**Self-driving delivery robot for hospitals**

**Who and why**
- Public hospital groups, buying by tender, want medicines and specimens moved between wards without porters.
- Tenders weigh price against downtime: ward technicians must reach battery and electrics without lifting the robot.

**Load and duty**
- 50 kg: 40 kg locked away on two levels, 10 kg under cover on top, visible without opening.
- Locked space: at least 80 litres, for 400 × 300 mm trays. It stays shut against a 100 N pull.
- 1.2 m/s; 10 hours' mixed running per charge.

**Buildings**
- Closed, at most 900 long, 650 wide and 1,400 mm high; turns round within a 1.0 m circle.
- At most 95 kg empty.
- 5° ramps, 15 mm door sills. Holds on a ramp without power.
- Drinks spilled on top must not reach the electrics.

**People**
- Touch screen centred 1.0 to 1.3 m up. It takes a 150 N push backward, with the base held.
- Detects legs all round from 0.6 m outside its outline, and stair edges ahead.
- Emergency stops to ISO 13850 near both ends; stops from full speed within 0.7 m on the level.
- Staff can push a dead robot aside without tools, and empty it with a key.

**Charging dock**
- Sprung contacts 112 and 138 mm above the floor, infrared beacon midway; 29 V, 10 A. The robot docks at either end.

**Volume and cost**
- 200 a year. Unit cost up to €9,000; all tooling together up to €60,000.

**Maker**
- A mid-sized equipment builder with its own assembly and machining, and the usual subcontractors for castings, mouldings, extrusions, sheet metal, formed and printed plastics, springs, rubber, circuit boards and finishing.

## Design

**What it weighs, and what that asks of the wheels**

My mass budget is 75 kg empty, but a first sum of the parts comes nearer 86 kg. Until one is weighed I size for 86 + 50 = 136 kg, or 1,334 N. On 5° that pulls back with 116 N. With 25 N of rolling drag and wheels of 82.5 mm radius, each of two driven wheels needs 5.8 N m.

Two driven wheels amidships turn the robot on the spot, and the corners need stability, so there are four casters. Six wheels fixed to one frame would leave the driven pair hanging over any dip. I stand the body on its casters and let each driven wheel slide upright, 16 mm up and 11 mm down. A trailing arm would be simpler. But with a pivot 80 mm high on a 150 mm arm, 194 N of traction would shift the wheel's load by about 100 N, off it in one direction.

Two springs of 115 N and about 60 N of its own weight press each wheel down with 290 N. The casters keep 754 N. A 100 mm caster wheel needs 1.02 times its load to mount 15 mm, so the leading pair asks 385 N. With drag that is 17 N m a wheel and a friction of just over 0.7.

I choose direct-drive hub motors, 7 N m rated and 18 N m peak. A geared motor along the axle has no room: only 40 mm lies between battery and wheel carrier. A spring-applied 8 N m brake on each wheel covers the 4.8 N m of a loaded ramp.

The carrier is milled aluminium on two 16 mm hardened rods. The tyre runs 82 mm outboard of them, and the bushes on each rod stand 52 mm apart. Half the loaded robot on one wheel gives 667 × 82 / (2 × 52) = 526 N a bush, against a rated 774 N; traction takes part of the rest.

**A base that opens at its ends**

The battery, 25.6 V and 50 Ah, is the heaviest single unit, so it lies low between the wheels. It slides out at the right end on a sled and plugs in as it goes home. The left casters therefore hang under a folded bridge that also carries the electrics. The right ones get separate brackets, which leave the way free. Two beams tie both ends together and guide the sled with 0.5 mm a side.

Floor plate, bridge, brackets and beams are 3 mm steel, laser cut. Their tabs stand in slots, so the welded chassis locates itself. The deck above is 4 mm aluminium: about 3.1 kg, where 3 mm steel would weigh 6.8. Eight identical turned posts carry the deck and then the cabinet.

One lidar on the mast would scan above people's legs. I put one at each end of the base, in a slot 243 to 273 mm up. Each sees 216° before the skirt's ears cut it off. Depth cameras look forward from the skirts, and two more look 45° down from under the cabinet's ends for stair edges.

**Cabinet, lid and screen**

The cabinet is folded stainless sheet, welded and easy to wipe. A single door would swing more than half a metre into the corridor, so there are two, each 279 mm wide. Each locks only at its top. A 100 N pull at the lower free corner would twist an open aluminium pan by some 30 mm; a welded brace boxes it and brings that to about 1 mm.

The lid is smoked polycarbonate, so the load shows. I hinge it at the top rear, because hinged at its foot it would run into the screen's column. Its weight makes about 5.2 N m. Three one-way hinges hold 7.5, and at the front edge 12 N lifts it. The price is that the open lid stands in front of the screen.

A folded aluminium mast bolts to the cabinet's back and carries a moulded neck. The weakest place in the mast is its folded top, beside the cable window. 150 N acting 159 mm higher makes 24 N m, or 490 N at the rear screws; 39.5 mm ahead of them two strips, together 106 × 3 mm, see about 120 MPa. The sheet yields near 190.

**Covers that need few costly tools**

Injection moulds for shells up to 750 mm long would use up the tooling money on the first few. So the large covers are vacuum formed, mostly from ABS, with draft and generous radii. The upright skirts need no draft: they are cut flat and bent hot. Only three plastic pieces earn a mould: the cleats and bosses, at 4,000 and 5,600 a year, and the neck, which is too deep to form.

**Wires and water**

The pack feeds the motor driver through a 40 A fuse and a contactor. The stop buttons' normally closed contacts drop contactor and brakes together. Diodes keep idle charging contacts dead, yet let the dock wake a flat pack. A hold-up lever pulls both brakes open by cable and cuts the drives. It has no latch, so nobody can leave the robot free on a ramp; whoever pushes must keep holding it. A key draws both door bolts by another cable.

Cables climb through the core between the lidar slots, where they block neither scan. A 15 mm curb guards the mast's hole in the tray. Lower down, the shoulder's holes lie in a middle raised by 7 mm, with a 10 mm collar round the cables. Cables from above dip before they climb over it. Motor leads hang in loops for the slides' travel.

**Building and servicing it**

The chassis is welded first, then come casters, slides and electrics; the deck then closes the base and loads the springs. Wheels enter from the side and are clamped from below. Shoulder, cabinet, mast, shells, doors and lid follow, then lidars, battery and skirts. In service a skirt comes off with two screws through its lidar slot: the right one opens the way to the battery, the left one to fuse and electrics, with the robot on its wheels. The battery reaches under the right lidar, which comes down only once the battery is out.

**Against the brief**

One change called for below is not yet in the model: it still has swivelling casters under the narrow base instead of omni wheels under a wider one.

- **Size:** met. 769 long over key lock and button, about 560 wide over the lid's tab, 1,243 high, turning in 870 mm.
- **Mass:** about 86 kg of the 95 allowed, to be weighed. The wider base and its wheels, called for below, have still to be added to the sum.
- **Space and trays:** met. About 93 litres; the opening is 476 × 282 mm and the shelf 368 mm deep. The load on top is visible.
- **Payload of 50 kg, door pull:** to be tested.
- **Speed:** met. 1.2 m/s takes 139 rpm on 165 mm tyres, and the motors' 200 W at 7 N m mean 273 rpm.
- **Running time:** 1,280 Wh at an average 97 W gives 13.2 h with a new pack. 40 Ah would give 10.6 h, and about 5% of ageing would use up the margin. 10 h at 80% of the pack's capacity take 970 / 0.8 = 1,213 Wh, or 48 Ah; with 50 Ah, 1,024 Wh are left then, for 10.6 h. That leaves 5% for an error in the 97 W, which is an estimate, to be tested.
- **Ramp:** met, driving and holding.
- **Sills:** missed in the worst case. With an even load and a dry floor it takes 17 of the motors' 18 N m, and a friction just over 0.7. On an estimated mass and drag that is too close to call: the sum must be redone with weighed parts, then tested. With all 50 kg centred in the leading half it would need about 25 N m from rest, so it must take a run, which is still to be tried with that load. Larger caster wheels would raise the bridge and all above it, so I ask the buyer: is a run-up acceptable when the load sits at one end?
- **Stopping:** two brakes give 194 N, so 0.50 m loaded plus the brakes' closing time; to be tested. Down a 5° ramp it would be about 1.3 m from full speed, so the controller must slow the robot to 0.8 m/s before it goes down one, which is still to be programmed. That would make it 136 × 0.8² / (2 × 78) = 0.56 m, again plus the closing time.
- **Detection:** by geometry the blind wedge beside each flank ends 0.46 m outside the cabinet; with the base widened for the screen's sake it ends 0.73 × 270 / 240 − 0.27 = 0.55 m outside. Legs and stair edges are still to be tested.
- **Screen:** centred at 1.17 m, met. The mast takes the push on paper; neck, bonded cleats and the cabinet's thin back wall are to be tested. Standing safely with the base free is missed: the empty robot tips at roughly 108 N there, since 844 N acts only 150 mm inside the casters; the driven wheel beyond them is sprung and gives way. That is the price of a narrow base under a high screen, and it is too high: anyone leaning there could topple the robot. Turned inward, the casters' wheels stand 30 mm nearer still, and 844 × 0.12 / 1.17 = 87 N is enough. 150 N asks for wheels more than 150 × 1.17 / 844 = 0.208 m from the middle; casters that swing 30 mm inward and sweep 81 mm outward would then take 2 × (208 + 30 + 81) = 638 mm, too wide once covers, play and any margin against tipping are added. Before release 100 mm omni wheels, which don't swivel, must replace them 0.24 m from the middle, under a base as wide as the cabinet. That gives 844 × 0.24 / 1.17 = 173 N. Still to be worked out are the wheels' mounts, the wider chassis and covers, and the torque they need at a sill; then tipping and sills are to be tested with them.
- **Stops to ISO 13850, spills, moving and emptying a dead robot:** provided for, to be tested. ISO 13850 also asks at least PL c of the stop function; that has yet to be calculated for buttons, contactor, driver and brakes.
- **Dock and service access:** met by layout. Contacts sit at both heights at both ends; docking is to be tested.
- **Cost:** not costed, so €9,000 a robot and €60,000 of tools both stay open until parts and tools are priced. Formed covers and folded sheet serve the tooling limit.

design.py (build123d, millimetres) builds the pieces and their assembly, and ends with product, the parts list, where each made piece names the folder of its shop programs. Its other words: bodies: what moves as one, the first standing still; joins: how the copies of a body hold; joints: a tree, each at 0 in the pose drawn; stops: copies that meet at the end of a range; couples: gears, screws, belts and cables; rolls: how it runs on the floor; springs: their two ends; cables: drawn only; order: each copy with the way it comes from, and how far; show: about six seconds of the product at work; along: threaded on before the wire is fixed; carries: the load of its use; yearly: how many are made in a year; spec: the ratings, loads, sizes and flows of such a product; drives: what moves each axis; tools: tool points with their payload. Part 1 of 5:

FILE: design.py
"""Indoor delivery robot, wide carrier: a differential-drive base under a two-door cabinet, a smoked lid and a raised touch screen."""
import functools
import math

from build123d import *


# ---------------------------------------------------------------- skin
WALL = 3  # all formed covers
SEAM, GLUE_LINE = 1, 0.1  # gaps between fixed covers, and between bonded ones
BASE_L, BASE_W, BASE_R = 690, 480, 42
BOW_R = 2400  # the base's ends are slightly bowed
SKIRT_Z, SLOT_Z, SLOT_TOP, BAND_Z, BAND_TOP, WAIST_Z = 25, 243, 273, 299, 318, 380
PANEL_L = 290  # side panel, seam to seam
SKIRT_X, SKIRT_TOP, PANEL_TOP, RIM_TOP = (PANEL_L + SEAM) / 2, SLOT_TOP - SEAM / 2, BAND_Z - SEAM / 2, BAND_Z - GLUE_LINE
SLOT_X, SLOT_R = 160, 5  # where the lidar slots end
SLOT_BLEND, SLOT_BLEND_X = 2, SLOT_X + SLOT_R + 1  # the blend under each slot is no larger than the wall allows
WINDOW_W, WINDOW_H, WINDOW_R, WINDOW_Z = 124, 32, 10, 217  # depth camera recess
CONTACT_W, CONTACT_H, CONTACT_PROUD, CONTACT_ZS, CONTACT_GAP = 36, 10, 10, (112, 138), 1
EYE_D, EYE_Z = 8, sum(CONTACT_ZS) / 2
CORE_PLAN = [(203, 35), (163, 212)]  # a quarter of the dark core between the slots
CORE_R, CORE_DRAFT, CORE_EDGE = 15, 3, 7
CORE_WINDOW, SPACER_HOLE = (270, 370), 10
BAND_LEDGE, BAND_DRAFT, BAND_INSIDE_R = 16, 2, 1.5
SHOULDER = [(318, 0), (328, 1), (338, 5), (348, 11), (358, 15), (368, 17), (379, 18)]  # height, how far in from the band
PLATEAU, PLATEAU_H, PLATEAU_SLOPE = (354, 364, 36), 7, 30  # all holes in the shoulder lie in this raised middle, under the cabinet's floor
PLATEAU_TOP = SHOULDER[-1][0] + PLATEAU_H
CAB_L, CAB_W, CAB_R = 750, 540, 70
ARM_DRAFT = 3  # the end shells open a little toward the doors
TUCK_Z, TUCK = 470, 50  # the cabinet rounds under from this height, by so much
TUCK_R = ((TUCK_Z - WAIST_Z) ** 2 + TUCK**2) / (2 * TUCK)
TRAY_Z, TRAY_H, TRAY_EDGE = 800, 10, 7
SHELL_TOP = TRAY_Z - TRAY_H - SEAM
DOOR_SEAM_X, DOOR_GAP, MID_GAP, DOOR_Z = 285, 5, 7, 383
SHELL_X = DOOR_SEAM_X + DOOR_GAP / 2
FITTING_Z, FITTING_D, FITTING_FLATS, FITTING_PLAY = 632, 19, 16, 0.2  # key lock on the left end, power button on the right, in the double-D hole of 19 mm cam locks
KEY_DEEP, KEY_SQUARE, KEY_CRANK, KEY_CRANK_T, KEY_WIRE_Z = 14, 6, (11, 5), 2, 15  # the crank's eye, and the wire's depth behind the shell's face
KEY_BRACKET, KEY_STOP, ADJUSTER_L, ADJUSTER_CUP, THIN_NUT_T = (40, 70, 19), 45, 16, (7, 8), 2.7
LID_L, LID_TOP, LID_R, LID_CROWN, LID_FLAT = 724, 1008, 55, 6, 250
LID_FRONT, LID_REAR, LID_DRAFT, LID_LEAN = -258, 166, 1.5, 3
RIB_X, RIB_R, RIB_SUNK, RIB_SWEEP, REAR_RIB_TOP = 235, 18, 15, 40, 930
TAB_L, TAB_W, TAB_H, TAB_INSIDE, TAB_INSIDE_H = 36, 28, 6, 12, 12  # it stands 16 beyond the tray, for a finger
MAGNET, MAGNET_Y = (6, 3), 7.5  # in the tab, for the lid's switch
LEDGE_L, LEDGE_H, LEDGE_T, LEDGE_Y = 620, 24, 6, 176  # along the tray's rear
REAR_WALL_D, REAR_WALL_EDGE = 14, 12
COLUMN_W, COLUMN_Y, COLUMN_BACK, COLUMN_R, COLUMN_DRAFT = 245, 187, 268, 20, 1
NECK_TOP, NECK_EDGE, NECK_LENS_Z, NECK_LENS_D = 1180, 6, 1032, 14
SCREEN_W, SCREEN_H, SCREEN_D, SCREEN_R, SCREEN_EDGE, SCREEN_DRAFT = 335, 168, 42, 14, 8, 2
SCREEN_Y, SCREEN_Z, SCREEN_LEAN = 165, 1091, 25  # its lower front edge
READER_AT, READER_SIZE, FACE_LENS_AT, FACE_LENS_D = (124, 28), 26, (122, 144), 9
VESA, VESA_V, SCREEN_PORT, PORT_PITCH, DRIVER_WAY = 75, 62, 25, 36, 9  # VESA MIS-D 75, M4
PANEL_MODULE, PLUG_BAY = (235, 152, 14), (110, 44, 26)  # the 10.1 inch panel in the screen, and the room for its plugs

# ---------------------------------------------------------------- chassis
CLEAR = {3: 3.4, 4: 4.5, 5: 5.5, 6: 6.6, 8: 9}
PITCH = {3: 0.5, 4: 0.7, 5: 0.8, 6: 1, 8: 1.25}
CLINCH_HOLE = {4: 5.4, 5: 6.4}
FLOOR_Z, FLOOR_T, FLOOR_INSET = 28, 3, 5
FLOOR_TOP = FLOOR_Z + FLOOR_T
DECK_T, DECK_INSET, DECK_WINDOW = 4, 3.5, (130, 190)
DECK_Z = SLOT_Z - DECK_T
WELL_L, WELL_Y, CLAMP_WELL_L, CLAMP_WELL_Y, WINDOW_CORNER = 156, 130, 54, 97, 6
FLOOR_WINDOWS = [(-230, 144, 100), (-32, 176, 84), (186, 164, 84)]  # middle, length, width
FLOOR_END_X, FLOOR_END_W = 170, 360  # the ends are narrower, so that the skirts' studs slide past
CASTER_X, CASTER_Y, CASTER_POCKET = 230, 150, 162
CASTER_D, CASTER_W, CASTER_H, CASTER_OFF = 100, 25, 125, 30
CASTER_PLATE, CASTER_BOLTS, CASTER_T = (77, 67), (61.5, 51.5), 2.5
CASTER_HUB, CASTER_AXLE, CASTER_RACE, CASTER_RH = 32, 8, 50, 9
BRIDGE_W, BRIDGE_L, BRIDGE_T, BRIDGE_R = 176, 424, 3, 3
BRIDGE_TOP = CASTER_H + BRIDGE_T
BRIDGE_WINDOW, BRIDGE_WINDOW_YS, BRIDGE_WINDOW_Z = (52, 52), (-172, -106, 106, 172), 74
STUD_NOTCH, STUD_NOTCH_Z = (22, 84), 98  # in the bridge's outer bend, for the contacts' terminals
BEAM_L, BEAM_H, BEAM_Y, BEAM_TABS = 2 * CASTER_X + BRIDGE_W, 56, 59, 596
BEAM_WINDOW, BEAM_WINDOW_XS = (110, 28), (-CASTER_X, -68, 68, CASTER_X)
BRACKET_YS, BRACKET_WINDOW, BRACKET_SLOT, BRACKET_SLOT_Y = (BEAM_Y + BRIDGE_T / 2, 190), (84, 52), (120, 30), 94  # the right casters' brackets leave the battery's way free
WELD_TAB, WELD_TAB_PLAY, BRIDGE_TABS = 20, 0.2, 152  # bridge, brackets and beams stand in slots of the floor plate
SLED_W, SLED_T, SLED_TONGUE, SLED_PLAY, SLED_SCREWS = 114, 3, (16, 60), 0.5, [(296, 45), (296, -45)]  # the battery slides out at the right end
SLED_END = BRIDGE_W / 2 - CASTER_X + 2
POST_X, POST_Y, POST_D, POST_L = 115, 150, 20, DECK_Z - FLOOR_TOP
POST_THREAD, POST_FLATS, POST_FLAT_L = 24, 17, 20
STUD_L = 40
CLEAT_L, CLEAT_H, CLEAT_REACH, CLEAT_WEBS = 28, 14, 13, 16
BOSS_FOOT, BOSS_H, BOSS_D = 28, 22, 8.4
MOULD_WALL, MOULD_DRAFT, PILOT = 2.5, 1, 3.2
FLANK_CLEAT_X, END_CLEAT_Y, PANEL_CLEAT_X = 164, 110, 115
SLIDE_STUD, SLIDE_STUD_HEAD, SLIDE_STUD_L, SLIDE_PLAY = 6, 10, 12, 0.4
LUG_T, LUG_W, LUG_Z = 10, 24, (SLOT_Z + SLOT_TOP) / 2
TONGUE_W, TONGUE_H, TONGUE_LAP, TONGUE_Z = 40, 170, 14, 145
SPACER_AT, SPACER_L = (150, 80), PLATEAU_TOP - SLOT_Z - WALL
TRUNK_AT, TRUNK_D, POST_HOLE = (0, 60), 120, POST_D + 2  # holes in the shoulder
TRUNK_COLLAR_D, TRUNK_COLLAR_H = 125, 10

# ---------------------------------------------------------------- drive unit; along the axle, 0 is the tyre's middle and + is outboard
TRACK, TYRE_D, TYRE_W, TYRE_EDGE = 392, 165, 54, 8
AXLE_Z = TYRE_D / 2
RIM_D, LIP_D, LIP_T, MAGNET_D, MAGNET_BORE, MAGNET_L = 136, 142, 2, 120, 107, 38
HUB_BORE, HUB_FLOOR, HUB_NOSE, HUB_NOSE_D, HUB_CONE_D = 112, 24, 38, 44, 66
BEARING_BORE, BEARING_D, BEARING_W, BEARING_SPLIT = 17, 35, 10, 22.8  # 6003-2RS
JOURNAL_D, HOUSING_D, STATOR_PRESS = BEARING_BORE - 0.01, BEARING_D - 0.02, 0.04  # g6, since the axle stands still; N7; s6
END_PLAY = 0.2  # so that the cover's screws can't load the balls
SEAL_D, SEAL_W, RELIEF = 30, 7, 1.5
COVER_T, COVER_PCD, COVER_SCREWS, COVER_THREAD, COVER_SINK = 5, 128, 6, 10, 9  # ISO 10642 heads lie flush, 3 clear of the brake
SLEEVE_D, SLEEVE_FLATS, SLEEVE_END, FLATS_FROM = 42, 38, -46, -36
STATOR_D, STACK_L, WINDING_L, STATOR_SEAT, STATOR_SLOTS = 106, 36, 45, 22, 27
WEB_HOLE, WEB_PCD = 9, 48
COLLAR_D, COLLAR_L, SHOULDER_D = 27, 3, 21
AXLE_END, AXLE_BORE, AXLE_CENTRE, AXLE_FLAT, AXLE_FLAT_PLAY = -97, 9, 11, 7, 0.3
LEAD_SLOT, LEAD_Z = (15, 8), -10
KEY_W, KEY_L, KEY_DEPTH = 4, 16, 2.5  # DIN 6885 A
ENCODER_D, ENCODER_BORE, ENCODER_T, READER_TURN = 52, 40, 2, 50
BRAKE_D, BRAKE_FACE, BRAKE_L, BRAKE_PCD, BRAKE_BORE, BRAKE_PLUG_TURN = 110, -63, 28, 84, 44, 35
LEVER_Z, LEVER_PIVOT, LEVER_EYE, LEVER_BAR, LEVER_SWING, BOWDEN_D = -42, 60, 105, (10, 4), 12, 5  # the brake's release lever; radii from the axle
DISC_D, DISC_Z, DISC_T = 88, -43.5, 5.5
CARRIER_L, CARRIER_T, CARRIER_BELOW, CARRIER_ABOVE, CARRIER_TAIL = 152, 38, 25.5, 70.5, (22, 10)
CARRIER_Y, CARRIER_TOP = TRACK / 2 + BRAKE_FACE - CARRIER_T / 2, AXLE_Z + CARRIER_ABOVE
CARRIER_HOLES, CARRIER_HOLE_D = [(-22, 36), (22, 36)], 32
NOTCH_W, NOTCH_R, CLAMP_GAP = 60, 6.5, 0.5
AXLE_SEAT, AXLE_SEAT_L, CABLE_SLOT = BEARING_BORE + 0.05, BRAKE_FACE - AXLE_END, 13  # the seat ends at a wall, against which the axle's end is pushed home
CAP_L, CAP_W, CAP_T, CAP_SCREWS, CAP_THREAD = 46, 30, 10, (30, 15), 15
CAP_Y = (CARRIER_T - CAP_W) / 2
AXLE_FLAT_Z, AXLE_FLAT_L = BRAKE_FACE - CAP_W / 2, CAP_W + 2 * AXLE_FLAT_PLAY  # the cap lies between the flat's two shoulders
LEAD_IN = 0.5

# ---------------------------------------------------------------- suspension: the body stands on its four casters, and each drive wheel slides upright on two rods
ROD_X, ROD_D, ROD_PLAY, ROD_THREAD = 57, 16, 0.01, 20  # h6
BUSH_D, BUSH_L, BUSH_SPACER = 28, 37, (27, 2, 15)  # LM16UU in an H7 bore
CIRCLIP_T, CIRCLIP_GROOVE, CIRCLIP_LAND = 1.2, (29.4, 1.3), 2.8  # DIN 472 28 x 1.2
CIRCLIP_Z = CIRCLIP_LAND - CARRIER_BELOW
BUSH_ZS = [CIRCLIP_Z + CIRCLIP_T + k * (BUSH_L + BUSH_SPACER[2]) for k in (0, 1)]
SEAT_BORE, SEAT_SPIGOT, SEAT_FLANGE, SEAT_PILOT = 16.5, (BUSH_D - 0.2, 2.5), (34, 3), (19.5, 5)
SPRING_WIRE, SPRING_D, SPRING_COILS, SPRING_FREE = 3, 26, 8, 91  # 8.5 N/mm, 115 N as fitted: with its own weight a wheel presses with 290 N
SPRING_Z, SPRING_TOP = CARRIER_TOP + SEAT_FLANGE[1], DECK_Z - SEAT_SPIGOT[1] - SEAT_FLANGE[1]
DAMPER_X, DAMPER_D, DAMPER_L, DAMPER_ROD, DAMPER_STROKE, DAMPER_STUDS, DAMPER_THREAD = 24, 15, 65, 6, 30, (8, 12), 10
BUFFER_D, BUFFER_H, BUFFER_THREAD, HANGER_L, HANGER_STUD = 20, 15, 8, 55, 6
BUFFER_X = -(CARRIER_L + CARRIER_TAIL[0]) / 2
WHEEL_TRAVEL = [FLOOR_TOP + BUFFER_H + CARRIER_BELOW - AXLE_Z, DECK_Z - HANGER_L - BUFFER_H - CARRIER_TOP]  # a dip of 11, a sill of 16

# ---------------------------------------------------------------- electrics; places on the bridge are measured from its middle
BATTERY, BATTERY_X, BATTERY_FEET, FOOT_T = (362, 110, 165), 66, (384, 84), 3
SOCKET, SOCKET_AT, SOCKET_HOLES, SOCKET_PIN, SOCKET_PINS = (34, 76, 26), (73, 0), 92, (6, 14), 56  # the pack plugs in as it slides home
UNIT_Y, UNIT_HOLES = 160, (120, 70)  # computer and motor driver
COMPUTER, DRIVER = (104, 96, 52), (104, 96, 31)
CONTACTOR, CONTACTOR_AT, CONTACTOR_HOLES = (44, 40, 48), (-28, 84), 58
FUSE, FUSE_AT, FUSE_HOLES = (56, 24, 26), (10, 44), 70
DIODES, DIODES_AT, DIODES_HOLES = (21, 25, 12), (-10, 10), 30  # SOT-227
POWER_BOARD, POWER_BOARD_AT = (120, 88), (-5, -62)
LOCK_BOARD, LOCK_BOARD_AT = (100, 70), (-190, 690)
BOARD_T, BOARD_EDGE, BOARD_HOLE, BOARD_POST, BOARD_POST_D = 1.6, 5, 3.2, 12, 4.2
PLUG_PITCH, PLUG_EDGE = 17, 8
LIDAR_X, LIDAR_BODY, LIDAR_HEAD, LIDAR_RISE, LIDAR_HOLES, LIDAR_THREAD = 238, (70, 70, 36), 56, 27, 44, 8
LIDAR_BRACKET, LIDAR_DROP = (106, 20, 3), 17  # its screws lie level, so far under the deck, and face the base's open end
LIDAR_HANGER, LIDAR_HANGER_Y, HANGER_SCREWS, HANGER_SINK, HANGER_THREAD = (25, 16, 25), 44, 13, 6.8, 11
LIDAR_FACE = LIDAR_X + LIDAR_BODY[0] / 2
USB_AT, USB_SOCKET, USB_HOLES, USB_GRIP, USB_SHELL = (262, -90), (24, 16, 13), 26, (22, 12, 6.5), (6.5, 8.3, 2.5)  # USB-C; a skirt's camera plugs in under the deck
CAMERA, CAMERA_AT, CAMERA_TILT, CAMERA_SCREWS = (90, 25, 25), (328, 211), 25, 45  # its face's middle in x and z
LENS_PITCH, LENS_D, POD_WALL = 27, 10, 3
FLOOR_TILT, FLOOR_LENS_D, FLOOR_CAMERA_R, SADDLE_FOOT = 45, 12, TUCK_R - WALL - 1, 8  # a camera under each end of the cabinet sees the floor from 0.1 to 1.4 m ahead
BLOCK_X, BLOCK_T, BLOCK_W, BLOCK_Z, BLOCK_H = CASTER_X + BRIDGE_W / 2, 16, 56, 68, 84
BLOCK_SCREW_Y, BLOCK_SCREW_Z, BLOCK_SEAT, CONTACT_SUNK, CONTACT_THREAD = 16, 79, 9, 3, 10
BLOCK_R, BLOCK_BORE, CONTACT_PLAY, CONTACT_EDGE = 4, 10, 0.2, 1
CONTACT_X = BLOCK_X + BLOCK_T - CONTACT_SUNK
CONTACT_STUD, STUD_IN, NUT_T, TERMINAL_T = 35, 8, 4.7, 1
CLIP, CLIP_RISE, CLIP_BORE = 20, 7, 7
CONTACT_L = BASE_L / 2 + CONTACT_PROUD - CONTACT_X
LED_W, LED_T, LED_INSET, LED_TAPE = 8, 2, 6, 0.2
SPEAKER_Z, SPEAKER_D, GRILLE_PITCH, GRILLE_HOLE = 860, 50, 7, 3
STOP_AT, STOP_HOLE = (312, 238), 16.2  # at each end of the tray's rear deck
RELEASE_AT, RELEASE_CASE, RELEASE_FOOT, RELEASE_SCREW_XS, RELEASE_PIVOT, RELEASE_SWING = (168, 240), (48, 20, 40), (-38, 70, 26, 5), (-32, 60), 12, 30  # the lever frees the brakes only while it is held
RETURN_WIRE, RETURN_D, RETURN_L, RETURN_AT = 0.8, 6, 30, (-11, 3)  # its spring (16 coils, 39 free), and where that meets the handle's tail
REED, REED_X, REED_Y = (23, 14, 6), 6, LID_FRONT + MAGNET_Y  # set aside, so that the magnet's pole stands over one blade

# ---------------------------------------------------------------- cabinet frame, doors and mast
SHEET, FLOOR_SHEET, SHEET_R, FLANGE = 1.2, 1.5, 1.5, 20
SILL, SILL_WALL, SILL_L, SILL_SOCKET = 30, 1.5, 690, POST_D + 0.5
SILL_TOP = SLOT_Z + POST_L + SILL_WALL
LINER_L, LINER_FRONT, LINER_BACK, LINER_Z, LINER_TOP = CAB_L - 2 * (WALL + BOSS_H), -238, COLUMN_Y, 434, 793
PAN_L, PAN_W = LINER_L - 2 * SHEET, LINER_BACK - LINER_FRONT - 2 * SHEET
PAN_Y = (LINER_FRONT + LINER_BACK) / 2
CAB_FLOOR, SHELF_Z, ROOF_Z = SILL_TOP + FLOOR_SHEET, 615, TRAY_Z - WALL - BOSS_H
ACCESS_D = 16  # lets a driver down to the cabinet's four bolts
LOCK_HATCH, LOCK_PLATE, LOCK_PLATE_Y, LOCK_PLATE_SCREWS = (180, 72), (216, 80), -193, (198, 28, -208)  # both locks come out downward, on one plate
OPENING_W, OPENING_Z, OPENING_TOP, OPENING_R = 476, 468, 750, 15
GASKET_W, GASKET_T, GASKET_SQUEEZE = 12, 6, 2
END_BOSS_YS, END_BOSS_ZS = (-150, 150), (500, 735)
TRAY_FRONT_BOSS, TRAY_REAR_BOSS, TRAY_RESTS = (150, -197), (240, 205), [(90, -60), (90, 90), (300, -160), (300, 90)]  # two pairs are screwed, the others rest on the roof
EAR_W, EAR_D = 60, 30  # the back wall's ears under the rear bosses
REAR_FIX_X, REAR_FIX_ZS, REAR_STANDOFF = 262, (490, 735), CAB_W / 2 - WALL - LINER_BACK
PIVOT_X, PIVOT_Y, HINGE_ZS, DOOR_SWING = 268, -259, (526, 710), 110
KNUCKLE_D, HINGE_H, HINGE_MID, HINGE_SCREWS, HINGE_FOOT_T = 10, 36, 12, 66, 3
HINGE_BLOCK, LEAF_X, LEAF_T, LEAF_H, LEAF_SCREWS = (-7, 1.5), -8, 4, 60, 46
HINGE_FOOT_X = PIVOT_X + sum(HINGE_BLOCK) / 2
JAMB_W, JAMB_D, JAMB_T = 44, 30, 2
JAMB_H, SHELF_SETBACK = ROOF_Z - SHEET - CAB_FLOOR, 55  # a driver passes in front of the shelf
PAN_DOOR_X, PAN_DOOR_Z, PAN_DOOR_TOP, PAN_DOOR_D, DOOR_SHEET = 6, 450, 786, 20, 3
PAN_DOOR_Y = LINER_FRONT - GASKET_T + GASKET_SQUEEZE
PAN_DOOR_W = PIVOT_X + LEAF_X - LEAF_T - PAN_DOOR_X
STRIP_L, STRIP_W, STRIP_Y = PAN_DOOR_TOP - PAN_DOOR_Z - 6 * DOOR_SHEET, 12, 13
BRACE_W, BRACE_L, BRACE_T = 120, 320, 1.5
PAN_DOOR_MID = (PAN_DOOR_X + PAN_DOOR_W / 2, (PAN_DOOR_Z + PAN_DOOR_TOP) / 2)
DOOR_BOSSES, LEAF_SCREW_Y = (170, 216), PAN_DOOR_Y - 12
LOCK_X, LOCK, LOCK_Y, LOCK_HOLES, LOCK_HOLE_Y = 50, (72, 50, 18), -226, 56, 40
MOUTH, MOUTH_LEAD, EJECTOR_X, EJECTOR_D = (16, 22, 15), 2, 15, 6
BOLT, BOLT_Y, BOLT_TIP, BOLT_RAMP, BOLT_THROW = (26, 10, 5), 10, -5, 9, 10
BOWDEN_Y, BOWDEN_NOTCH, BOWDEN_R = -110, (-100, 44), 40
STRIKE_Z, STRIKE_SCREWS, STRIKE_SCREW_Z, STRIKE_NOTCH = ROOF_Z - SHEET + LOCK[2] / 2, 18, 769, 44
LOCK_PLATE_Z = ROOF_Z - SHEET - JAMB_T
STRIKE_T, STRIKE_W, STRIKE_H, STRIKE_BAR = 3, 38, 11, 4
ADJUST = 3  # slots set the strike's height and the lock's depth
MAST_W, MAST_D, MAST_T, MAST_R, MAST_Z, MAST_TOP = 228, 60, 3, 3, 445, LID_TOP
MAST_BOLT_XS, MAST_BOLT_ZS = (-90, -30, 30, 90), (465, 764)  # just above the floor, and behind the roof's flange
MAST_WINDOW, MAST_WINDOW_ZS = (110, 90), (565, 685)
COLUMN_FIX_X, COLUMN_FIX_ZS, COLUMN_STANDOFF = 85, (835, 935), COLUMN_BACK - WALL - COLUMN_Y - MAST_T
MAST_CAP, CAP_WINDOW, NECK_CLEAT_X = 72, (104, 30), 70
MAST_HOLE_W, MAST_HOLE_YS, MAST_HOLE_RS = MAST_W + 3, (COLUMN_Y - 1, COLUMN_Y + MAST_CAP + 2), (4, 13)  # in the tray; front and rear
CURB_T, CURB_H = 2, 15
LID_HINGE_X, LID_HINGE_L, LID_HINGE_T, LID_HINGE_K, LID_HINGE_PITCH, LID_HINGE_SPLIT, LID_SWING = 82, 60, 7, 16, 36, 37, 80
BOW_T, BOW_W, BOW_PAD, BOW_KINK_R, BOW_CORNER_R, BOW_FOOT = 8, 24, (LID_FLAT - 14, 40), 8, 64, TRAY_Z + 10
LID_PIVOT = (LID_REAR - 12, LID_TOP - WALL - BOW_T - LID_HINGE_K / 2)
RAIL_FACE = LID_PIVOT[0] + LID_HINGE_K / 2
RAIL_L, RAIL_T, RAIL_H, RAIL_SCREW_X = 228, COLUMN_Y - WALL - RAIL_FACE, 22, (-82, -41, 41, 82)
RAIL_TOP = LID_PIVOT[1] + LID_HINGE_K / 2 * math.cos(math.radians(LID_SWING)) - (LID_REAR - LID_PIVOT[0]) * math.sin(math.radians(LID_SWING))  # the open lid's bow lands here
RAIL_Z = LID_PIVOT[1] - LID_HINGE_PITCH / 2
LID_HINGE_XS = (-LID_HINGE_X, 0, LID_HINGE_X)
LID_SCREW_XS = [x + k * LID_HINGE_PITCH / 2 for x in LID_HINGE_XS for k in (-1, 1)]
LID_SCREW_Y = LID_PIVOT[0] - LID_HINGE_PITCH / 2

BOTH = (1, -1)
ON_TOP = (Align.CENTER, Align.CENTER, Align.MIN)
HANGING = (Align.CENTER, Align.CENTER, Align.MAX)
SCREEN_PLANE = Plane((0, SCREEN_Y, SCREEN_Z), (1, 0, 0), (0, -math.cos(math.radians(SCREEN_LEAN)), math.sin(math.radians(SCREEN_LEAN))))
CAMERA_PLANE = Plane((CAMERA_AT[0], 0, CAMERA_AT[1]), (0, 1, 0), (math.cos(math.radians(CAMERA_TILT)), 0, math.sin(math.radians(CAMERA_TILT))))
FLOOR_CAMERA_PLANE = Plane((CAB_L / 2 - TUCK_R, 0, TUCK_Z), (0, 1, 0), (math.cos(math.radians(FLOOR_TILT)), 0, -math.sin(math.radians(FLOOR_TILT)))).offset(FLOOR_CAMERA_R)


def tan(degrees):
    return math.tan(math.radians(degrees))


def corners(length, width, at=(0, 0)):
    return [(at[0] + i * length / 2, at[1] + k * width / 2) for i in BOTH for k in BOTH]


def ring_of(diameter, count, first=0):
    turns = [math.radians(first + 360 * k / count) for k in range(count)]
    return [(diameter / 2 * math.cos(a), diameter / 2 * math.sin(a)) for a in turns]


def board_holes(size, at=(0, 0)):
    return corners(size[0] - 2 * BOARD_EDGE, size[1] - 2 * BOARD_EDGE, at)


def plug_row(size, names, side):
    return {name: ((k - (len(names) - 1) / 2) * PLUG_PITCH, side * (size[1] / 2 - PLUG_EDGE)) for k, name in enumerate(names)}


POWER_PLUGS = plug_row(POWER_BOARD, ["supply", "near brake", "contactor", "pack", "driver", "band"], 1) | plug_row(POWER_BOARD, ["far brake", "stop", "trunk", "right eye", "computer", "left eye"], -1)
POWER_PLUGS |= {name: (POWER_BOARD[0] / 2 - PLUG_EDGE, side * PLUG_PITCH / 2) for name, side in zip(("right lidar", "left lidar"), BOTH)}
LOCK_PLUGS = plug_row(LOCK_BOARD, ["screen", "right lock", "left lock"], 1) | plug_row(LOCK_BOARD, ["trunk", "lid"], -1)
CASTERS = corners(2 * CASTER_X, 2 * CASTER_Y)
POSTS = corners(2 * POST_X, 2 * POST_Y)
RODS = [(side * k * ROD_X, side * CARRIER_Y) for side in BOTH for k in BOTH]
BUFFERS, HANGERS, DAMPERS = ([(side * x, side * CARRIER_Y) for side in BOTH] for x in (BUFFER_X, -DAMPER_X, DAMPER_X))
SPACERS = corners(2 * SPACER_AT[0], 2 * SPACER_AT[1])
PANEL_SCREWS = corners(2 * PANEL_CLEAT_X, BASE_W - 2 * (WALL + CLEAT_REACH))
END_TURN = math.degrees(math.asin(END_CLEAT_Y / BOW_R))
SKIRT_CLEAT_SPOTS = ([Pos(FLANK_CLEAT_X, 0) * Rot(0, 0, turn) * Pos(0, BASE_W / 2 - WALL) for turn in (0, 180)]
                     + [Pos(BASE_L / 2 - BOW_R, 0) * Rot(0, 0, side * END_TURN - 90) * Pos(0, BOW_R - WALL - GLUE_LINE / 2) for side in BOTH])
SKIRT_STUDS = [tuple((spot * Pos(0, -CLEAT_REACH)).position)[:2] for spot in SKIRT_CLEAT_SPOTS]
LIDAR_HANGERS = [(end * (LIDAR_FACE - LIDAR_HANGER[0] / 2), side * LIDAR_HANGER_Y) for end in BOTH for side in BOTH]
HANGER_FIXES = [(x + k * HANGER_SCREWS / 2, y) for x, y in LIDAR_HANGERS for k in BOTH]
USB_FIXES = corners(2 * USB_AT[0], USB_HOLES, (0, USB_AT[1]))
CASTER_SCREWS = [p for side in BOTH for p in corners(*CASTER_BOLTS, (0, side * CASTER_Y))]
UNIT_SCREWS = ([p for side in BOTH for p in corners(*UNIT_HOLES, (0, side * UNIT_Y))] + [(SOCKET_AT[0], k * SOCKET_HOLES / 2) for k in BOTH]
               + [(at[0] + k * pitch / 2, at[1]) for at, pitch in ((CONTACTOR_AT, CONTACTOR_HOLES), (FUSE_AT, FUSE_HOLES), (DIODES_AT, DIODES_HOLES)) for k in BOTH])
BRAKE_SCREWS = ring_of(BRAKE_PCD, 3, 90)
FRONT_BOSSES, REAR_BOSSES, STOPS = ([(side * x, y) for side in BOTH] for x, y in (TRAY_FRONT_BOSS, TRAY_REAR_BOSS, STOP_AT))
TRAY_BOSSES = FRONT_BOSSES + REAR_BOSSES + [(side * x, y) for x, y in TRAY_RESTS for side in BOTH]
RELEASE_SCREWS = [(RELEASE_AT[0] + x, RELEASE_AT[1]) for x in RELEASE_SCREW_XS]
RELEASE_HOLE = (RELEASE_CASE[0] + 2, RELEASE_CASE[1] + 2, 4)
LOCK_SCREWS = [(side * LOCK_X + k * LOCK_HOLES / 2, LOCK_Y + LOCK_HOLE_Y) for side in BOTH for k in BOTH]
HINGE_FEET = [(side * HINGE_FOOT_X, z + k * HINGE_SCREWS / 2) for side in BOTH for z in HINGE_ZS for k in BOTH]
MAST_BOLTS = [(x, z) for z in MAST_BOLT_ZS for x in MAST_BOLT_XS]
LOCK_PLATE_FIXES = corners(*LOCK_PLATE_SCREWS[:2], (0, LOCK_PLATE_SCREWS[2]))
PACK_SCREWS = corners(*BATTERY_FEET, (BATTERY_X, 0))
REAR_FIXES = [(side * REAR_FIX_X, z) for side in BOTH for z in REAR_FIX_ZS]
COLUMN_FIXES = [(side * COLUMN_FIX_X, z) for side in BOTH for z in COLUMN_FIX_ZS]
NECK_Y = (COLUMN_Y + COLUMN_BACK) / 2
NECK_SCREWS = corners(2 * NECK_CLEAT_X, COLUMN_BACK - COLUMN_Y - 2 * (WALL + CLEAT_REACH), (0, NECK_Y))
VESA_HOLES = corners(VESA, VESA, (0, VESA_V))
SCREEN_PORTS = [(side * PORT_PITCH / 2, VESA_V) for side in BOTH]
GRILLE = [(0, SPEAKER_Z)] + [(x, SPEAKER_Z + z) for k in (1, 2) for x, z in ring_of(2 * k * GRILLE_PITCH, 6 * k)]


# ================================================================ outer bodies, from which the covers are cut
def base_plan(inset=0):
    """The base seen from above."""
    half_l, half_w, bow = BASE_L / 2 - inset, BASE_W / 2 - inset, BOW_R - inset
    corner = half_l - bow + math.sqrt(bow**2 - half_w**2)
    with BuildSketch() as plan:
        with BuildLine():
            for s in BOTH:
                ThreePointArc((s * corner, -s * half_w), (s * half_l, 0), (s * corner, s * half_w))
                Line((s * corner, s * half_w), (-s * corner, s * half_w))
        make_face()
        fillet(plan.vertices(), BASE_R - inset)
    return plan.sketch


def skirt_body(inset, bottom, top):
    with BuildPart() as body:
        with BuildSketch(Plane.XY.offset(bottom)):
            add(base_plan(inset))
        extrude(amount=top - bottom)
    return body.part


def core_body(inset, over=0):
    """The dark core between the lidar slots: a pan that opens upward."""
    half = [(x, -y) for x, y in reversed(CORE_PLAN)] + CORE_PLAN
    with BuildPart() as body:
        with BuildSketch(Plane.XY.offset(SLOT_Z + inset)) as plan:
            Polygon(*half, *[(-x, -y) for x, y in half], align=None)
            fillet(plan.vertices(), CORE_R)
            if inset:
                offset(amount=-inset * (1 - tan(CORE_DRAFT)))
        extrude(amount=SLOT_TOP + WALL + over - SLOT_Z - inset, taper=-CORE_DRAFT)
        fillet(body.faces().sort_by(Axis.Z)[0].edges(), CORE_EDGE - inset)
    return body.part


def band_body(inset, over=0):
    with BuildPart() as body:
        for z in (BAND_Z - over, BAND_TOP - inset):
            with BuildSketch(Plane.XY.offset(z)):
                add(base_plan(inset + (z - BAND_TOP) * tan(BAND_DRAFT)))
        loft()
        if inset:
            fillet(body.faces().sort_by(Axis.Z)[-1].edges(), BAND_INSIDE_R)
    return body.part


def shoulder_body(inset):
    (low, _), (high, _) = SHOULDER[0], SHOULDER[-1]
    with BuildPart() as body:
        for z, step in SHOULDER:
            with BuildSketch(Plane.XY.offset(min(z, high - inset))):
                add(base_plan(step + inset * (1 if z in (low, high) else 1.05)))
        loft()
        with BuildSketch(Plane.XY.offset(high - inset)):
            shift = inset * tan(PLATEAU_SLOPE / 2)
            RectangleRounded(PLATEAU[0] - 2 * shift, PLATEAU[1] - 2 * shift, PLATEAU[2] - shift)
        extrude(amount=PLATEAU_H, taper=90 - PLATEAU_SLOPE)
    return body.part


def cabinet_section(reach, inset, bottom, top):
    """Half an upright section through the cabinet: the wall stands at reach and rounds under at its foot."""
    foot = reach - TUCK_R + math.sqrt((TUCK_R - inset) ** 2 - (TUCK_Z - bottom) ** 2)
    with BuildSketch() as section:
        with BuildLine():
            Polyline((foot, bottom), (0, bottom), (0, top), (reach - inset, top), (reach - inset, TUCK_Z))
            RadiusArc((reach - inset, TUCK_Z), (foot, bottom), TUCK_R - inset)
        make_face()
    return section.sketch


@functools.cache
def cabinet_end_body(inset, bottom, top, start):
    """The cabinet's +x end, from x = start outward."""
    x, lean = CAB_L / 2 - CAB_R, math.radians(ARM_DRAFT)
    y = CAB_W / 2 - CAB_R / math.cos(lean) - (x - SHELL_X) * tan(ARM_DRAFT)
    section = cabinet_section(CAB_R, inset, bottom, top)
    with BuildPart() as body:
        with BuildSketch(Plane.XZ.shift_origin((x, 0, 0))):
            add(section)
        extrude(amount=y)
        arm = Plane((x, -y, 0), (math.sin(lean), -math.cos(lean), 0), (-math.cos(lean), -math.sin(lean), 0))
        with BuildSketch(arm):
            add(section)
        revolve(axis=Axis((x, -y, 0), (0, 0, 1)), revolution_arc=90 - ARM_DRAFT)
        with BuildSketch(arm):
            add(section)
        extrude(amount=CAB_R / 2)
        with Locations((x, 0, bottom)):
            Box(CAB_R / 2, y + WALL, top - bottom, align=(Align.MAX, Align.MAX, Align.MIN))
        split(bisect_by=Plane.YZ.offset(start))
        mirror(about=Plane.XZ)
    return body.part


def cabinet_side_body(inset, bottom, top, length):
    """A length of the cabinet's front half."""
    with BuildPart() as body:
        with BuildSketch(Plane((0, 0, 0), (0, -1, 0), (-1, 0, 0))):
            add(cabinet_section(CAB_W / 2, inset, bottom, top))
        extrude(amount=length / 2, both=True)
    return body.part


def pan_body(length, width, depth, corner, edge, draft, inset, over=0):
    """A drafted pan: its rim lies on z = 0, its floor at z = depth."""
    grow = over * tan(draft) - inset
    with BuildPart() as body:
        with BuildSketch(Plane.XY.offset(-over)):
            RectangleRounded(length + 2 * grow, width + 2 * grow, corner + grow)
        extrude(amount=depth - inset + over, taper=draft)
        fillet(body.faces().sort_by(Axis.Z)[-1].edges(), edge - inset)
    return body.part


def tray_body(inset, over=0):
    return pan_body(CAB_L, CAB_W, TRAY_H, CAB_R, TRAY_EDGE, BAND_DRAFT, inset, over)


def housing_body(inset, over=0):
    return pan_body(SCREEN_W, SCREEN_H, SCREEN_D, SCREEN_R, SCREEN_EDGE, SCREEN_DRAFT, inset, over)


def column_body(inset, over=0):
    """Longer than the column, whose ends are trimmed off."""
    return pan_body(COLUMN_W, LID_TOP - TRAY_Z + 4 * COLUMN_R, COLUMN_BACK - COLUMN_Y, COLUMN_R + WALL, COLUMN_R, COLUMN_DRAFT, inset, over)


def lid_outline(inset, bottom):
    """The lid seen from the front: flat between the hinges, then falling a little to the round corners."""
    top, foot = LID_TOP - inset, LID_L / 2 - inset + (TRAY_Z - bottom) * tan(LID_DRAFT)
    corner = (foot - (top - LID_CROWN - bottom) * tan(LID_DRAFT), top - LID_CROWN)
    with BuildSketch() as outline:
        with BuildLine():
            Line((-LID_FLAT / 2, top), (LID_FLAT / 2, top))
            for s in BOTH:
                TangentArc((s * LID_FLAT / 2, top), (s * corner[0], corner[1]), tangent=(s, 0))
            Polyline((-corner[0], corner[1]), (-foot, bottom), (foot, bottom), corner)
        make_face()
        fillet([v for v in outline.vertices() if abs(v.Y - corner[1]) < 0.1], LID_R - inset)
    return outline.sketch


@functools.cache
def lid_body(inset, over=0):
    bottom, rear, edge = TRAY_Z - over, LID_REAR + over, LID_R - 5
    lean = Vector(0, math.sin(math.radians(LID_LEAN)), math.cos(math.radians(LID_LEAN)))
    with BuildPart() as body:
        with BuildSketch(Plane.XZ.offset(-rear)):
            add(lid_outline(inset, bottom))
        extrude(amount=CAB_W)
        split(bisect_by=Plane((0, LID_FRONT + inset, TRAY_Z), (1, 0, 0), (0, lean.Z, -lean.Y)))
        fillet([e for e in body.faces().sort_by(Axis.Y)[0].edges() if e.center().Z > bottom + 1], edge - inset)
        for side in BOTH:  # two ribs run up the front and fade into its round
            foot = Vector(side * RIB_X, LID_FRONT + RIB_SUNK, TRAY_Z)
            with BuildLine() as path:
                rise = Line(foot - lean * (over + RIB_R), foot + lean * (LID_TOP - TRAY_Z - edge))
                bend = Plane(rise @ 1, lean, (-1, 0, 0))
                angle = math.radians(RIB_SWEEP)
                TangentArc(rise @ 1, bend.from_local_coords(Vector(math.sin(angle), 1 - math.cos(angle)) * (edge - WALL)), tangent=lean)
            with BuildSketch(Plane(rise @ 0, (1, 0, 0), lean)):
                Circle(RIB_R - inset)
            sweep(path=path.line)
            with Locations(Location(path.wire() @ 1, (0, 90, 0))):
                Sphere(RIB_R - inset)
        split(bisect_by=Plane.XY.offset(bottom))
    return body.part


def rear_wall_body(inset, over=0):
    with BuildPart() as body:
        with BuildSketch(Plane.XZ.offset(inset - COLUMN_Y)):
            add(lid_outline(inset, TRAY_Z - over))
        extrude(amount=REAR_WALL_D - inset + over)
        fillet([e for e in body.faces().sort_by(Axis.Y)[-1].edges() if e.center().Z > TRAY_Z - over + 1], REAR_WALL_EDGE - inset)
        axis_y = COLUMN_Y + RIB_SUNK - WALL
        with BuildSketch(Plane.XZ.offset(-axis_y)):  # two ribs, pressed forward
            radius = RIB_R - WALL + inset
            with Locations((RIB_X, (REAR_RIB_TOP + TRAY_Z) / 2 - REAR_WALL_D)):
                SlotCenterToCenter(REAR_RIB_TOP - TRAY_Z + 2 * REAR_WALL_D, 2 * radius, rotation=90)
            split(bisect_by=Plane.YZ.offset(RIB_X))
        groove = revolve(axis=Axis((RIB_X, axis_y, 0), (0, 0, 1)), mode=Mode.PRIVATE)
        add([groove, groove.mirror(Plane.YZ)], mode=Mode.SUBTRACT)
    return body.part


# ================================================================ covers
def skirt_openings():
    """Camera window, contacts and dock eye; y is the height."""
    with BuildSketch() as openings:
        with Locations((0, WINDOW_Z)):
            RectangleRounded(WINDOW_W, WINDOW_H, WINDOW_R)
        with Locations([(0, z) for z in CONTACT_ZS]):
            SlotOverall(CONTACT_W + 2 * CONTACT_GAP, CONTACT_H + 2 * CONTACT_GAP)
        with Locations((0, EYE_Z)):
            Circle(EYE_D / 2 + CONTACT_GAP)
    return openings.sketch


def make_skirt():
    """One end of the base, up to the lidar slot; its two ears beside the slot carry the lugs."""
    with BuildPart() as skirt:
        add(skirt_body(0, SKIRT_Z, SLOT_Z))
        fillet(skirt.faces().sort_by(Axis.Z)[-1].edges(), SLOT_BLEND)
        with Locations((0, 0, SKIRT_Z)):
            Box(2 * SLOT_BLEND_X, BASE_W, SKIRT_TOP - SKIRT_Z, align=ON_TOP)
        add(skirt_body(WALL, SKIRT_Z, SKIRT_TOP), mode=Mode.SUBTRACT)
        split(bisect_by=Plane.YZ.offset(SKIRT_X))
        with BuildSketch(Plane.XZ):  # lidar slot
            with Locations((SLOT_X + BASE_L / 2, SLOT_TOP)):
                RectangleRounded(BASE_L, 2 * (SLOT_TOP - SLOT_Z), SLOT_R)
        extrude(amount=BASE_W, both=True, mode=Mode.SUBTRACT)
        with BuildSketch(Plane.YZ):
            add(skirt_openings())
        extrude(amount=BASE_L, mode=Mode.SUBTRACT)
    return skirt.part


def make_slot_rim():
    """The white strip above a lidar slot. It is bonded all along to the liner's flange and the light band, and stays when the skirt comes off."""
    with BuildPart() as rim:
        with BuildSketch(Plane.XY.offset(SLOT_TOP)):
            add(base_plan())
            add(base_plan(WALL), mode=Mode.SUBTRACT)
        extrude(amount=RIM_TOP - SLOT_TOP)
        split(bisect_by=Plane.YZ.offset(SKIRT_X))
    return rim.part


def make_side_panel():
    with BuildPart() as panel:
        Box(PANEL_L - SEAM, PANEL_TOP - SKIRT_Z, WALL, align=(Align.CENTER, Align.MIN, Align.MIN))
    return panel.part


def make_tongue():
    """Bonded behind a side panel's edge; the skirt slides over it and keeps the panel in."""
    with BuildPart() as tongue:
        with BuildSketch():
            RectangleRounded(TONGUE_W, TONGUE_H, 2 * WALL)
        extrude(amount=WALL)
    return tongue.part


def make_lug():
    """Bonded into a skirt by its back, y = 0; its screw is reached through the lidar slot."""
    with BuildPart() as lug:
        with BuildSketch() as face:
            Rectangle(LUG_W, CLEAT_REACH + BOSS_D / 2 + 2, align=(Align.CENTER, Align.MAX))
            fillet(face.vertices().group_by(Axis.Y)[0], BOSS_D)
            add(holes(([(0, -CLEAT_REACH)], CLEAR[4])), mode=Mode.SUBTRACT)
        extrude(amount=LUG_T)
    return lug.part


def make_slot_liner():
    """The dark core; its wide flange is the slots' ceiling."""
    with BuildPart() as liner:
        with BuildSketch(Plane.XY.offset(SLOT_TOP)):
            add(base_plan(WALL + GLUE_LINE))
        extrude(amount=WALL)
        add(core_body(0))
        add(core_body(WALL, 1), mode=Mode.SUBTRACT)
        with BuildSketch():
            RectangleRounded(*CORE_WINDOW, CORE_R)
            with Locations(SPACERS):
                Circle(SPACER_HOLE / 2)
        extrude(amount=BAND_Z, mode=Mode.SUBTRACT)
    return liner.part


def make_light_band():
    with BuildPart() as band:
        add(band_body(0))
        add(band_body(WALL, 1), mode=Mode.SUBTRACT)
        with BuildSketch():
            add(base_plan(BAND_LEDGE))
        extrude(amount=WAIST_Z, mode=Mode.SUBTRACT)
    return band.part


def make_shoulder():
    with BuildPart() as shoulder:
        add(shoulder_body(0))
        add(shoulder_body(WALL), mode=Mode.SUBTRACT)
        split(bisect_by=Plane.XY.offset(BAND_TOP + GLUE_LINE))
        with BuildSketch():
            with Locations(POSTS):
                Circle(POST_HOLE / 2)
            with Locations(SPACERS):
                Circle(CLEAR[4] / 2)
            with Locations(TRUNK_AT):
                Circle(TRUNK_D / 2)
        extrude(amount=TUCK_Z, mode=Mode.SUBTRACT)
    return shoulder.part


def make_trunk_collar():
    """Bonded on the shoulder round the cables' hole."""
    with BuildPart() as collar:
        Cylinder(TRUNK_COLLAR_D / 2, TRUNK_COLLAR_H, align=ON_TOP)
        Hole(TRUNK_D / 2)
    return collar.part


def double_d(play=0):
    """The section of the key lock's and the power button's barrels."""
    with BuildSketch() as section:
        Circle((FITTING_D + play) / 2)
        Rectangle(2 * FITTING_D, FITTING_FLATS + play, mode=Mode.INTERSECT)
    return section.sketch


def make_end_shell():
    with BuildPart() as shell:
        add(cabinet_end_body(0, WAIST_Z, SHELL_TOP, SHELL_X))
        add(cabinet_end_body(WALL, WAIST_Z, SHELL_TOP, SHELL_X), mode=Mode.SUBTRACT)
        with BuildSketch(Plane.YZ):
            with Locations((0, FITTING_Z)):
                add(double_d(FITTING_PLAY))
        extrude(amount=CAB_L, mode=Mode.SUBTRACT)
        with Locations(FLOOR_CAMERA_PLANE):  # the floor camera's windows
            with GridLocations(LENS_PITCH, 0, 3, 1):
                Hole(FLOOR_LENS_D / 2, 2 * WALL)
    return shell.part


def make_key_bracket():
    """Bonded into the end shell under the key lock's nut: its hole holds the barrel by the flats, and its flange stops the cable's sheath."""
    wide, high, deep = KEY_BRACKET
    with BuildPart() as bracket:
        with BuildSketch(Plane.YZ):
            add(u_section(2 * KEY_STOP, deep, FLOOR_SHEET, SHEET_R))
        extrude(amount=wide / 2, both=True)
        split(bisect_by=Plane((0, KEY_STOP - high, 0), z_dir=(0, 1, 0)))
        with BuildSketch():
            add(double_d(FITTING_PLAY))
        extrude(amount=FLOOR_SHEET, mode=Mode.SUBTRACT)
        with Locations(Location((-KEY_CRANK[0], KEY_STOP, KEY_WIRE_Z - WALL), (-90, 0, 0))):
            Hole(CLEAR[5] / 2, FLOOR_SHEET)
    return bracket.part


def make_door_skin():
    width = DOOR_SEAM_X - (DOOR_GAP + MID_GAP) / 2
    with BuildPart() as skin:
        add(cabinet_side_body(0, DOOR_Z, SHELL_TOP - SEAM, width))
        add(cabinet_side_body(WALL, DOOR_Z, SHELL_TOP - SEAM, width), mode=Mode.SUBTRACT)
    return skin.part

def make_rear_shell():
    with BuildPart() as shell:
        add(cabinet_side_body(0, WAIST_Z, SHELL_TOP, 2 * (SHELL_X - SEAM)))
        add(cabinet_side_body(WALL, WAIST_Z, SHELL_TOP, 2 * (SHELL_X - SEAM)), mode=Mode.SUBTRACT)
        with BuildSketch(Plane.XZ):
            with Locations(REAR_FIXES):
                Circle(CLEAR[5] / 2)
        extrude(amount=CAB_W, mode=Mode.SUBTRACT)
    return shell.part


def mast_hole(grow=0):
    front, rear = MAST_HOLE_YS
    with BuildSketch() as plan:
        with Locations((0, (front + rear) / 2)):
            Rectangle(MAST_HOLE_W + 2 * grow, rear - front + 2 * grow)
        fillet(plan.vertices().group_by(Axis.Y)[-1], MAST_HOLE_RS[1] + grow)
    return plan.sketch


def tray_opening():
    with BuildSketch() as plan:
        add(mast_hole())
        fillet(plan.vertices().group_by(Axis.Y)[0], MAST_HOLE_RS[0])
    return plan.sketch


def make_mast_curb():
    """Bonded on the tray round the mast's hole, inside the column cover; the rear wall is sealed to it and to the tray, and closes its front."""
    with BuildPart() as curb:
        with BuildSketch():
            add(mast_hole(CURB_T))
            add(mast_hole(), mode=Mode.SUBTRACT)
        extrude(amount=CURB_H)
        split(bisect_by=Plane((0, COLUMN_Y, 0), z_dir=(0, 1, 0)))
    return curb.part


def make_tray():
    with BuildPart() as tray:
        add(tray_body(0))
        add(tray_body(WALL, 1), mode=Mode.SUBTRACT)
        with BuildSketch():  # for the mast, the brakes' release and the stop buttons
            add(tray_opening())
            with Locations(RELEASE_AT):
                RectangleRounded(*RELEASE_HOLE)
            add(holes((STOPS, STOP_HOLE), (RELEASE_SCREWS, CLEAR[4])))
        extrude(amount=TRAY_H, mode=Mode.SUBTRACT)
    return tray.part


def make_lid():
    with BuildPart() as lid:
        add(lid_body(0))
        add(lid_body(WALL, 1), mode=Mode.SUBTRACT)
        split(bisect_by=Plane.XY.offset(TRAY_Z + SEAM))  # shut, it rests on its tab
    return lid.part


BOW_TOP = LID_TOP - WALL
BOW_WAY = [(LID_FLAT / 2, BOW_TOP), *[(LID_L / 2 - WALL - (z - TRAY_Z) * tan(LID_DRAFT), z) for z in (BOW_TOP - LID_CROWN, BOW_FOOT)]]  # half of its outer face


def make_lid_bow():
    """Bonded into the lid's rear rim, it leads the hinges' torque to the lid's sides; its rear edge is y = 0."""
    with BuildPart() as bow:
        for inset, mode in ((0, Mode.ADD), (BOW_T, Mode.SUBTRACT)):
            with BuildSketch(Plane.XZ) as arch:
                way = BOW_WAY[:2] + [(BOW_WAY[2][0] + LID_R * tan(LID_DRAFT), BOW_FOOT - LID_R)]
                Polygon(*[(-x, z) for x, z in way], *reversed(way), align=None)
                for (x, _), radius in zip(way, (BOW_KINK_R, BOW_CORNER_R)):
                    fillet([v for v in arch.vertices() if abs(abs(v.X) - x) < 0.001], radius + BOW_T)
                if inset:
                    offset(amount=-inset)
            extrude(amount=BOW_PAD[1], dir=(0, -1, 0), mode=mode)
        for side in BOTH:  # square ends, and full width only over the hinges
            split(bisect_by=Plane((side * BOW_WAY[2][0], 0, BOW_FOOT), z_dir=(-side * tan(LID_DRAFT), 0, 1)))
            with Locations((side * (BOW_PAD[0] + LID_L) / 2, -BOW_W, BOW_TOP)):
                Box(LID_L, BOW_PAD[1], LID_L, align=(Align.CENTER, Align.MAX, Align.CENTER), mode=Mode.SUBTRACT)
        with Locations([(x, LID_SCREW_Y - LID_REAR, BOW_TOP) for x in LID_SCREW_XS]):
            Hole(3, BOW_T)
    return bow.part


def make_ledge():
    with BuildPart() as ledge:
        with BuildSketch() as face:
            Rectangle(LEDGE_L, LEDGE_H, align=(Align.CENTER, Align.MIN))
            fillet(face.vertices().group_by(Axis.Y)[-1], LEDGE_T)
        extrude(amount=LEDGE_T)
    return ledge.part


def make_rear_wall():
    with BuildPart() as wall:
        add(rear_wall_body(0))
        add(rear_wall_body(WALL, 1), mode=Mode.SUBTRACT)
        split(bisect_by=Plane.XY.offset(TRAY_Z + GLUE_LINE))
        with BuildSketch(Plane.XZ):
            with Locations(COLUMN_FIXES + [(x, RAIL_Z) for x in RAIL_SCREW_X]):
                Circle(CLEAR[5] / 2)
        extrude(amount=-CAB_W, mode=Mode.SUBTRACT)
    return wall.part


def make_lid_tab():
    """Clasps the lid's front rim, whose outer face meets z = 0 at y = 0."""
    with BuildPart() as tab:
        with BuildSketch() as plan:
            Rectangle(TAB_L, TAB_W, align=(Align.CENTER, Align.MAX))
            fillet(plan.vertices().group_by(Axis.Y)[0], TAB_L / 3)
        extrude(amount=TAB_H)
        fillet([e for e in tab.edges().filter_by(Plane.XY) if e.center().Y < -1], TAB_H / 3)
        Box(TAB_L, TAB_INSIDE, TAB_INSIDE_H, align=(Align.CENTER, Align.MIN, Align.MIN))
        with BuildSketch(Plane.YZ):  # the rim's groove
            outside, inside, floor = -GLUE_LINE / 2, WALL + GLUE_LINE, SEAM - 2 * GLUE_LINE
            Polygon(*[(y + z * tan(LID_LEAN), z) for y, z in ((outside, floor), (inside, floor), (inside, TAB_INSIDE_H), (-WALL, TAB_INSIDE_H), (-WALL, TAB_H), (outside, TAB_H))], align=None)
        extrude(amount=TAB_L, both=True, mode=Mode.SUBTRACT)
        with Locations((0, MAGNET_Y)):
            Cylinder(MAGNET[0] / 2 + GLUE_LINE, MAGNET[1] + SEAM / 2, align=ON_TOP, mode=Mode.SUBTRACT)
    return tab.part


def make_column_cover():
    """Lies on its rim; y is the height above the column's middle."""
    height, middle = LID_TOP - TRAY_Z - SEAM, (LID_TOP + TRAY_Z) / 2
    with BuildPart() as cover:
        add(column_body(0))
        add(column_body(WALL, 1), mode=Mode.SUBTRACT)
        with Locations((0, 0, SEAM / 2)):
            Box(2 * COLUMN_W, height, COLUMN_W, align=ON_TOP, mode=Mode.INTERSECT)
        with BuildSketch():
            for spots, d in ((COLUMN_FIXES, CLEAR[5]), (GRILLE, GRILLE_HOLE)):
                with Locations([(x, z - middle) for x, z in spots]):
                    Circle(d / 2)
        extrude(amount=COLUMN_W, mode=Mode.SUBTRACT)
    return cover.part


def make_screen_housing():
    """Lies on its rim; y is the height above the screen's middle."""
    with BuildPart() as housing:
        add(housing_body(0))
        add(housing_body(WALL, 1), mode=Mode.SUBTRACT)
        with BuildSketch():
            with Locations([(x, v - SCREEN_H / 2) for x, v in VESA_HOLES]):
                Circle(CLEAR[4] / 2)
            with Locations([(x, v - SCREEN_H / 2) for x, v in SCREEN_PORTS]):
                Circle(SCREEN_PORT / 2)
        extrude(amount=SCREEN_D, mode=Mode.SUBTRACT)
    return housing.part


def neck_body(inset):
    with BuildPart() as body:
        with BuildSketch(Plane.XY.offset(LID_TOP)):
            with Locations((0, NECK_Y)):
                RectangleRounded(COLUMN_W - 2 * inset, COLUMN_BACK - COLUMN_Y - 2 * inset, COLUMN_R - inset)
        extrude(amount=NECK_TOP - LID_TOP - inset, taper=MOULD_DRAFT)
        fillet(body.faces().sort_by(Axis.Z)[-1].edges(), NECK_EDGE - inset)
        with Locations(SCREEN_PLANE):  # the cradle in which the screen's housing lies
            with Locations((0, -inset, -SCREEN_D - inset)):
                Box(SCREEN_W, 2 * SCREEN_H, SCREEN_H, align=(Align.CENTER, Align.MIN, Align.MIN), mode=Mode.SUBTRACT)
    return body.part


def make_neck():
    with BuildPart() as neck:
        add(neck_body(0))
        add(neck_body(WALL), mode=Mode.SUBTRACT)
        with Locations(Location((0, COLUMN_Y, NECK_LENS_Z), (90, 0, 0))):
            Hole(NECK_LENS_D / 2 + 0.1, 2 * WALL)
        with BuildSketch(SCREEN_PLANE.offset(-SCREEN_D)):
            with Locations(VESA_HOLES):
                Circle(CLEAR[4] / 2)
            with Locations(SCREEN_PORTS):
                Circle(SCREEN_PORT / 2)
        extrude(amount=-WALL, mode=Mode.SUBTRACT)
        with BuildSketch(SCREEN_PLANE.offset(-SCREEN_D - WALL)):  # ways for the driver
            with Locations(VESA_HOLES):
                Circle(DRIVER_WAY / 2)
        extrude(amount=-SCREEN_H, mode=Mode.SUBTRACT)
    return neck.part


def make_camera_pod():
    """The recess under the lidar slot, with a sleeve behind it that holds the depth camera."""
    wide, high, deep = CAMERA
    with BuildPart() as pod:
        with BuildSketch(Plane.YZ.offset(PANEL_L)):
            with Locations((0, WINDOW_Z)):
                RectangleRounded(WINDOW_W + 10, WINDOW_H + 10, WINDOW_R + 5)
        extrude(amount=BASE_L / 2 - PANEL_L)
        split(bisect_by=CAMERA_PLANE)
        with Locations(CAMERA_PLANE):
            with Locations((0, POD_WALL / 2, POD_WALL)):
                Box(wide + 2 * POD_WALL, high + POD_WALL, deep + 2 * POD_WALL, align=HANGING)
            Box(wide + 0.6, high + 0.6, deep, align=HANGING, mode=Mode.SUBTRACT)
            with Locations([(k * LENS_PITCH, 0, POD_WALL) for k in (-1, 0, 1)]):
                Hole(LENS_D / 2, 2 * POD_WALL)
            with Locations([(k * CAMERA_SCREWS / 2, 0, -deep) for k in BOTH]):
                Hole(CLEAR[3] / 2, 2 * POD_WALL)
        add(skirt_body(WALL, SKIRT_Z, DECK_Z), mode=Mode.INTERSECT)
        with BuildSketch(Plane.YZ.offset(PANEL_L)):
            with Locations((0, WINDOW_Z)):
                RectangleRounded(WINDOW_W, WINDOW_H, WINDOW_R)
        recess = extrude(amount=BASE_L / 2 - PANEL_L, mode=Mode.PRIVATE)
        add(recess.split(CAMERA_PLANE.offset(POD_WALL)), mode=Mode.SUBTRACT)
    return pod.part


def make_camera_saddle():
    """Bonded into an end shell's round by its two feet; the floor camera's face is z = 0."""
    wide, high, deep = CAMERA
    with BuildPart() as saddle:
        with Locations((0, 0, -deep - POD_WALL)):
            Box(wide + 2 * SADDLE_FOOT, high, deep + 2 * POD_WALL, align=ON_TOP)
        with Locations(Location((0, 0, -FLOOR_CAMERA_R), (0, 90, 0))):
            Cylinder(TUCK_R - WALL, 2 * wide, mode=Mode.INTERSECT)
        with Locations((0, 0, -deep)):
            Box(wide + 0.6, high, 2 * deep, align=ON_TOP, mode=Mode.SUBTRACT)
            with GridLocations(CAMERA_SCREWS, 0, 2, 1):
                Hole(CLEAR[3] / 2, 2 * POD_WALL)
    return saddle.part


# ================================================================ chassis
def u_section(width, depth, thickness, radius):
    """A folded channel: the web's outer face lies on y = 0, the legs point to +y."""
    with BuildSketch() as section:
        Rectangle(width, depth, align=(Align.CENTER, Align.MIN))
        with Locations((0, thickness)):
            Rectangle(width - 2 * thickness, depth, align=(Align.CENTER, Align.MIN), mode=Mode.SUBTRACT)
        fillet([v for v in section.vertices() if abs(v.Y) < 0.01], radius + thickness)
        fillet([v for v in section.vertices() if abs(v.Y - thickness) < 0.01], radius)
    return section.sketch
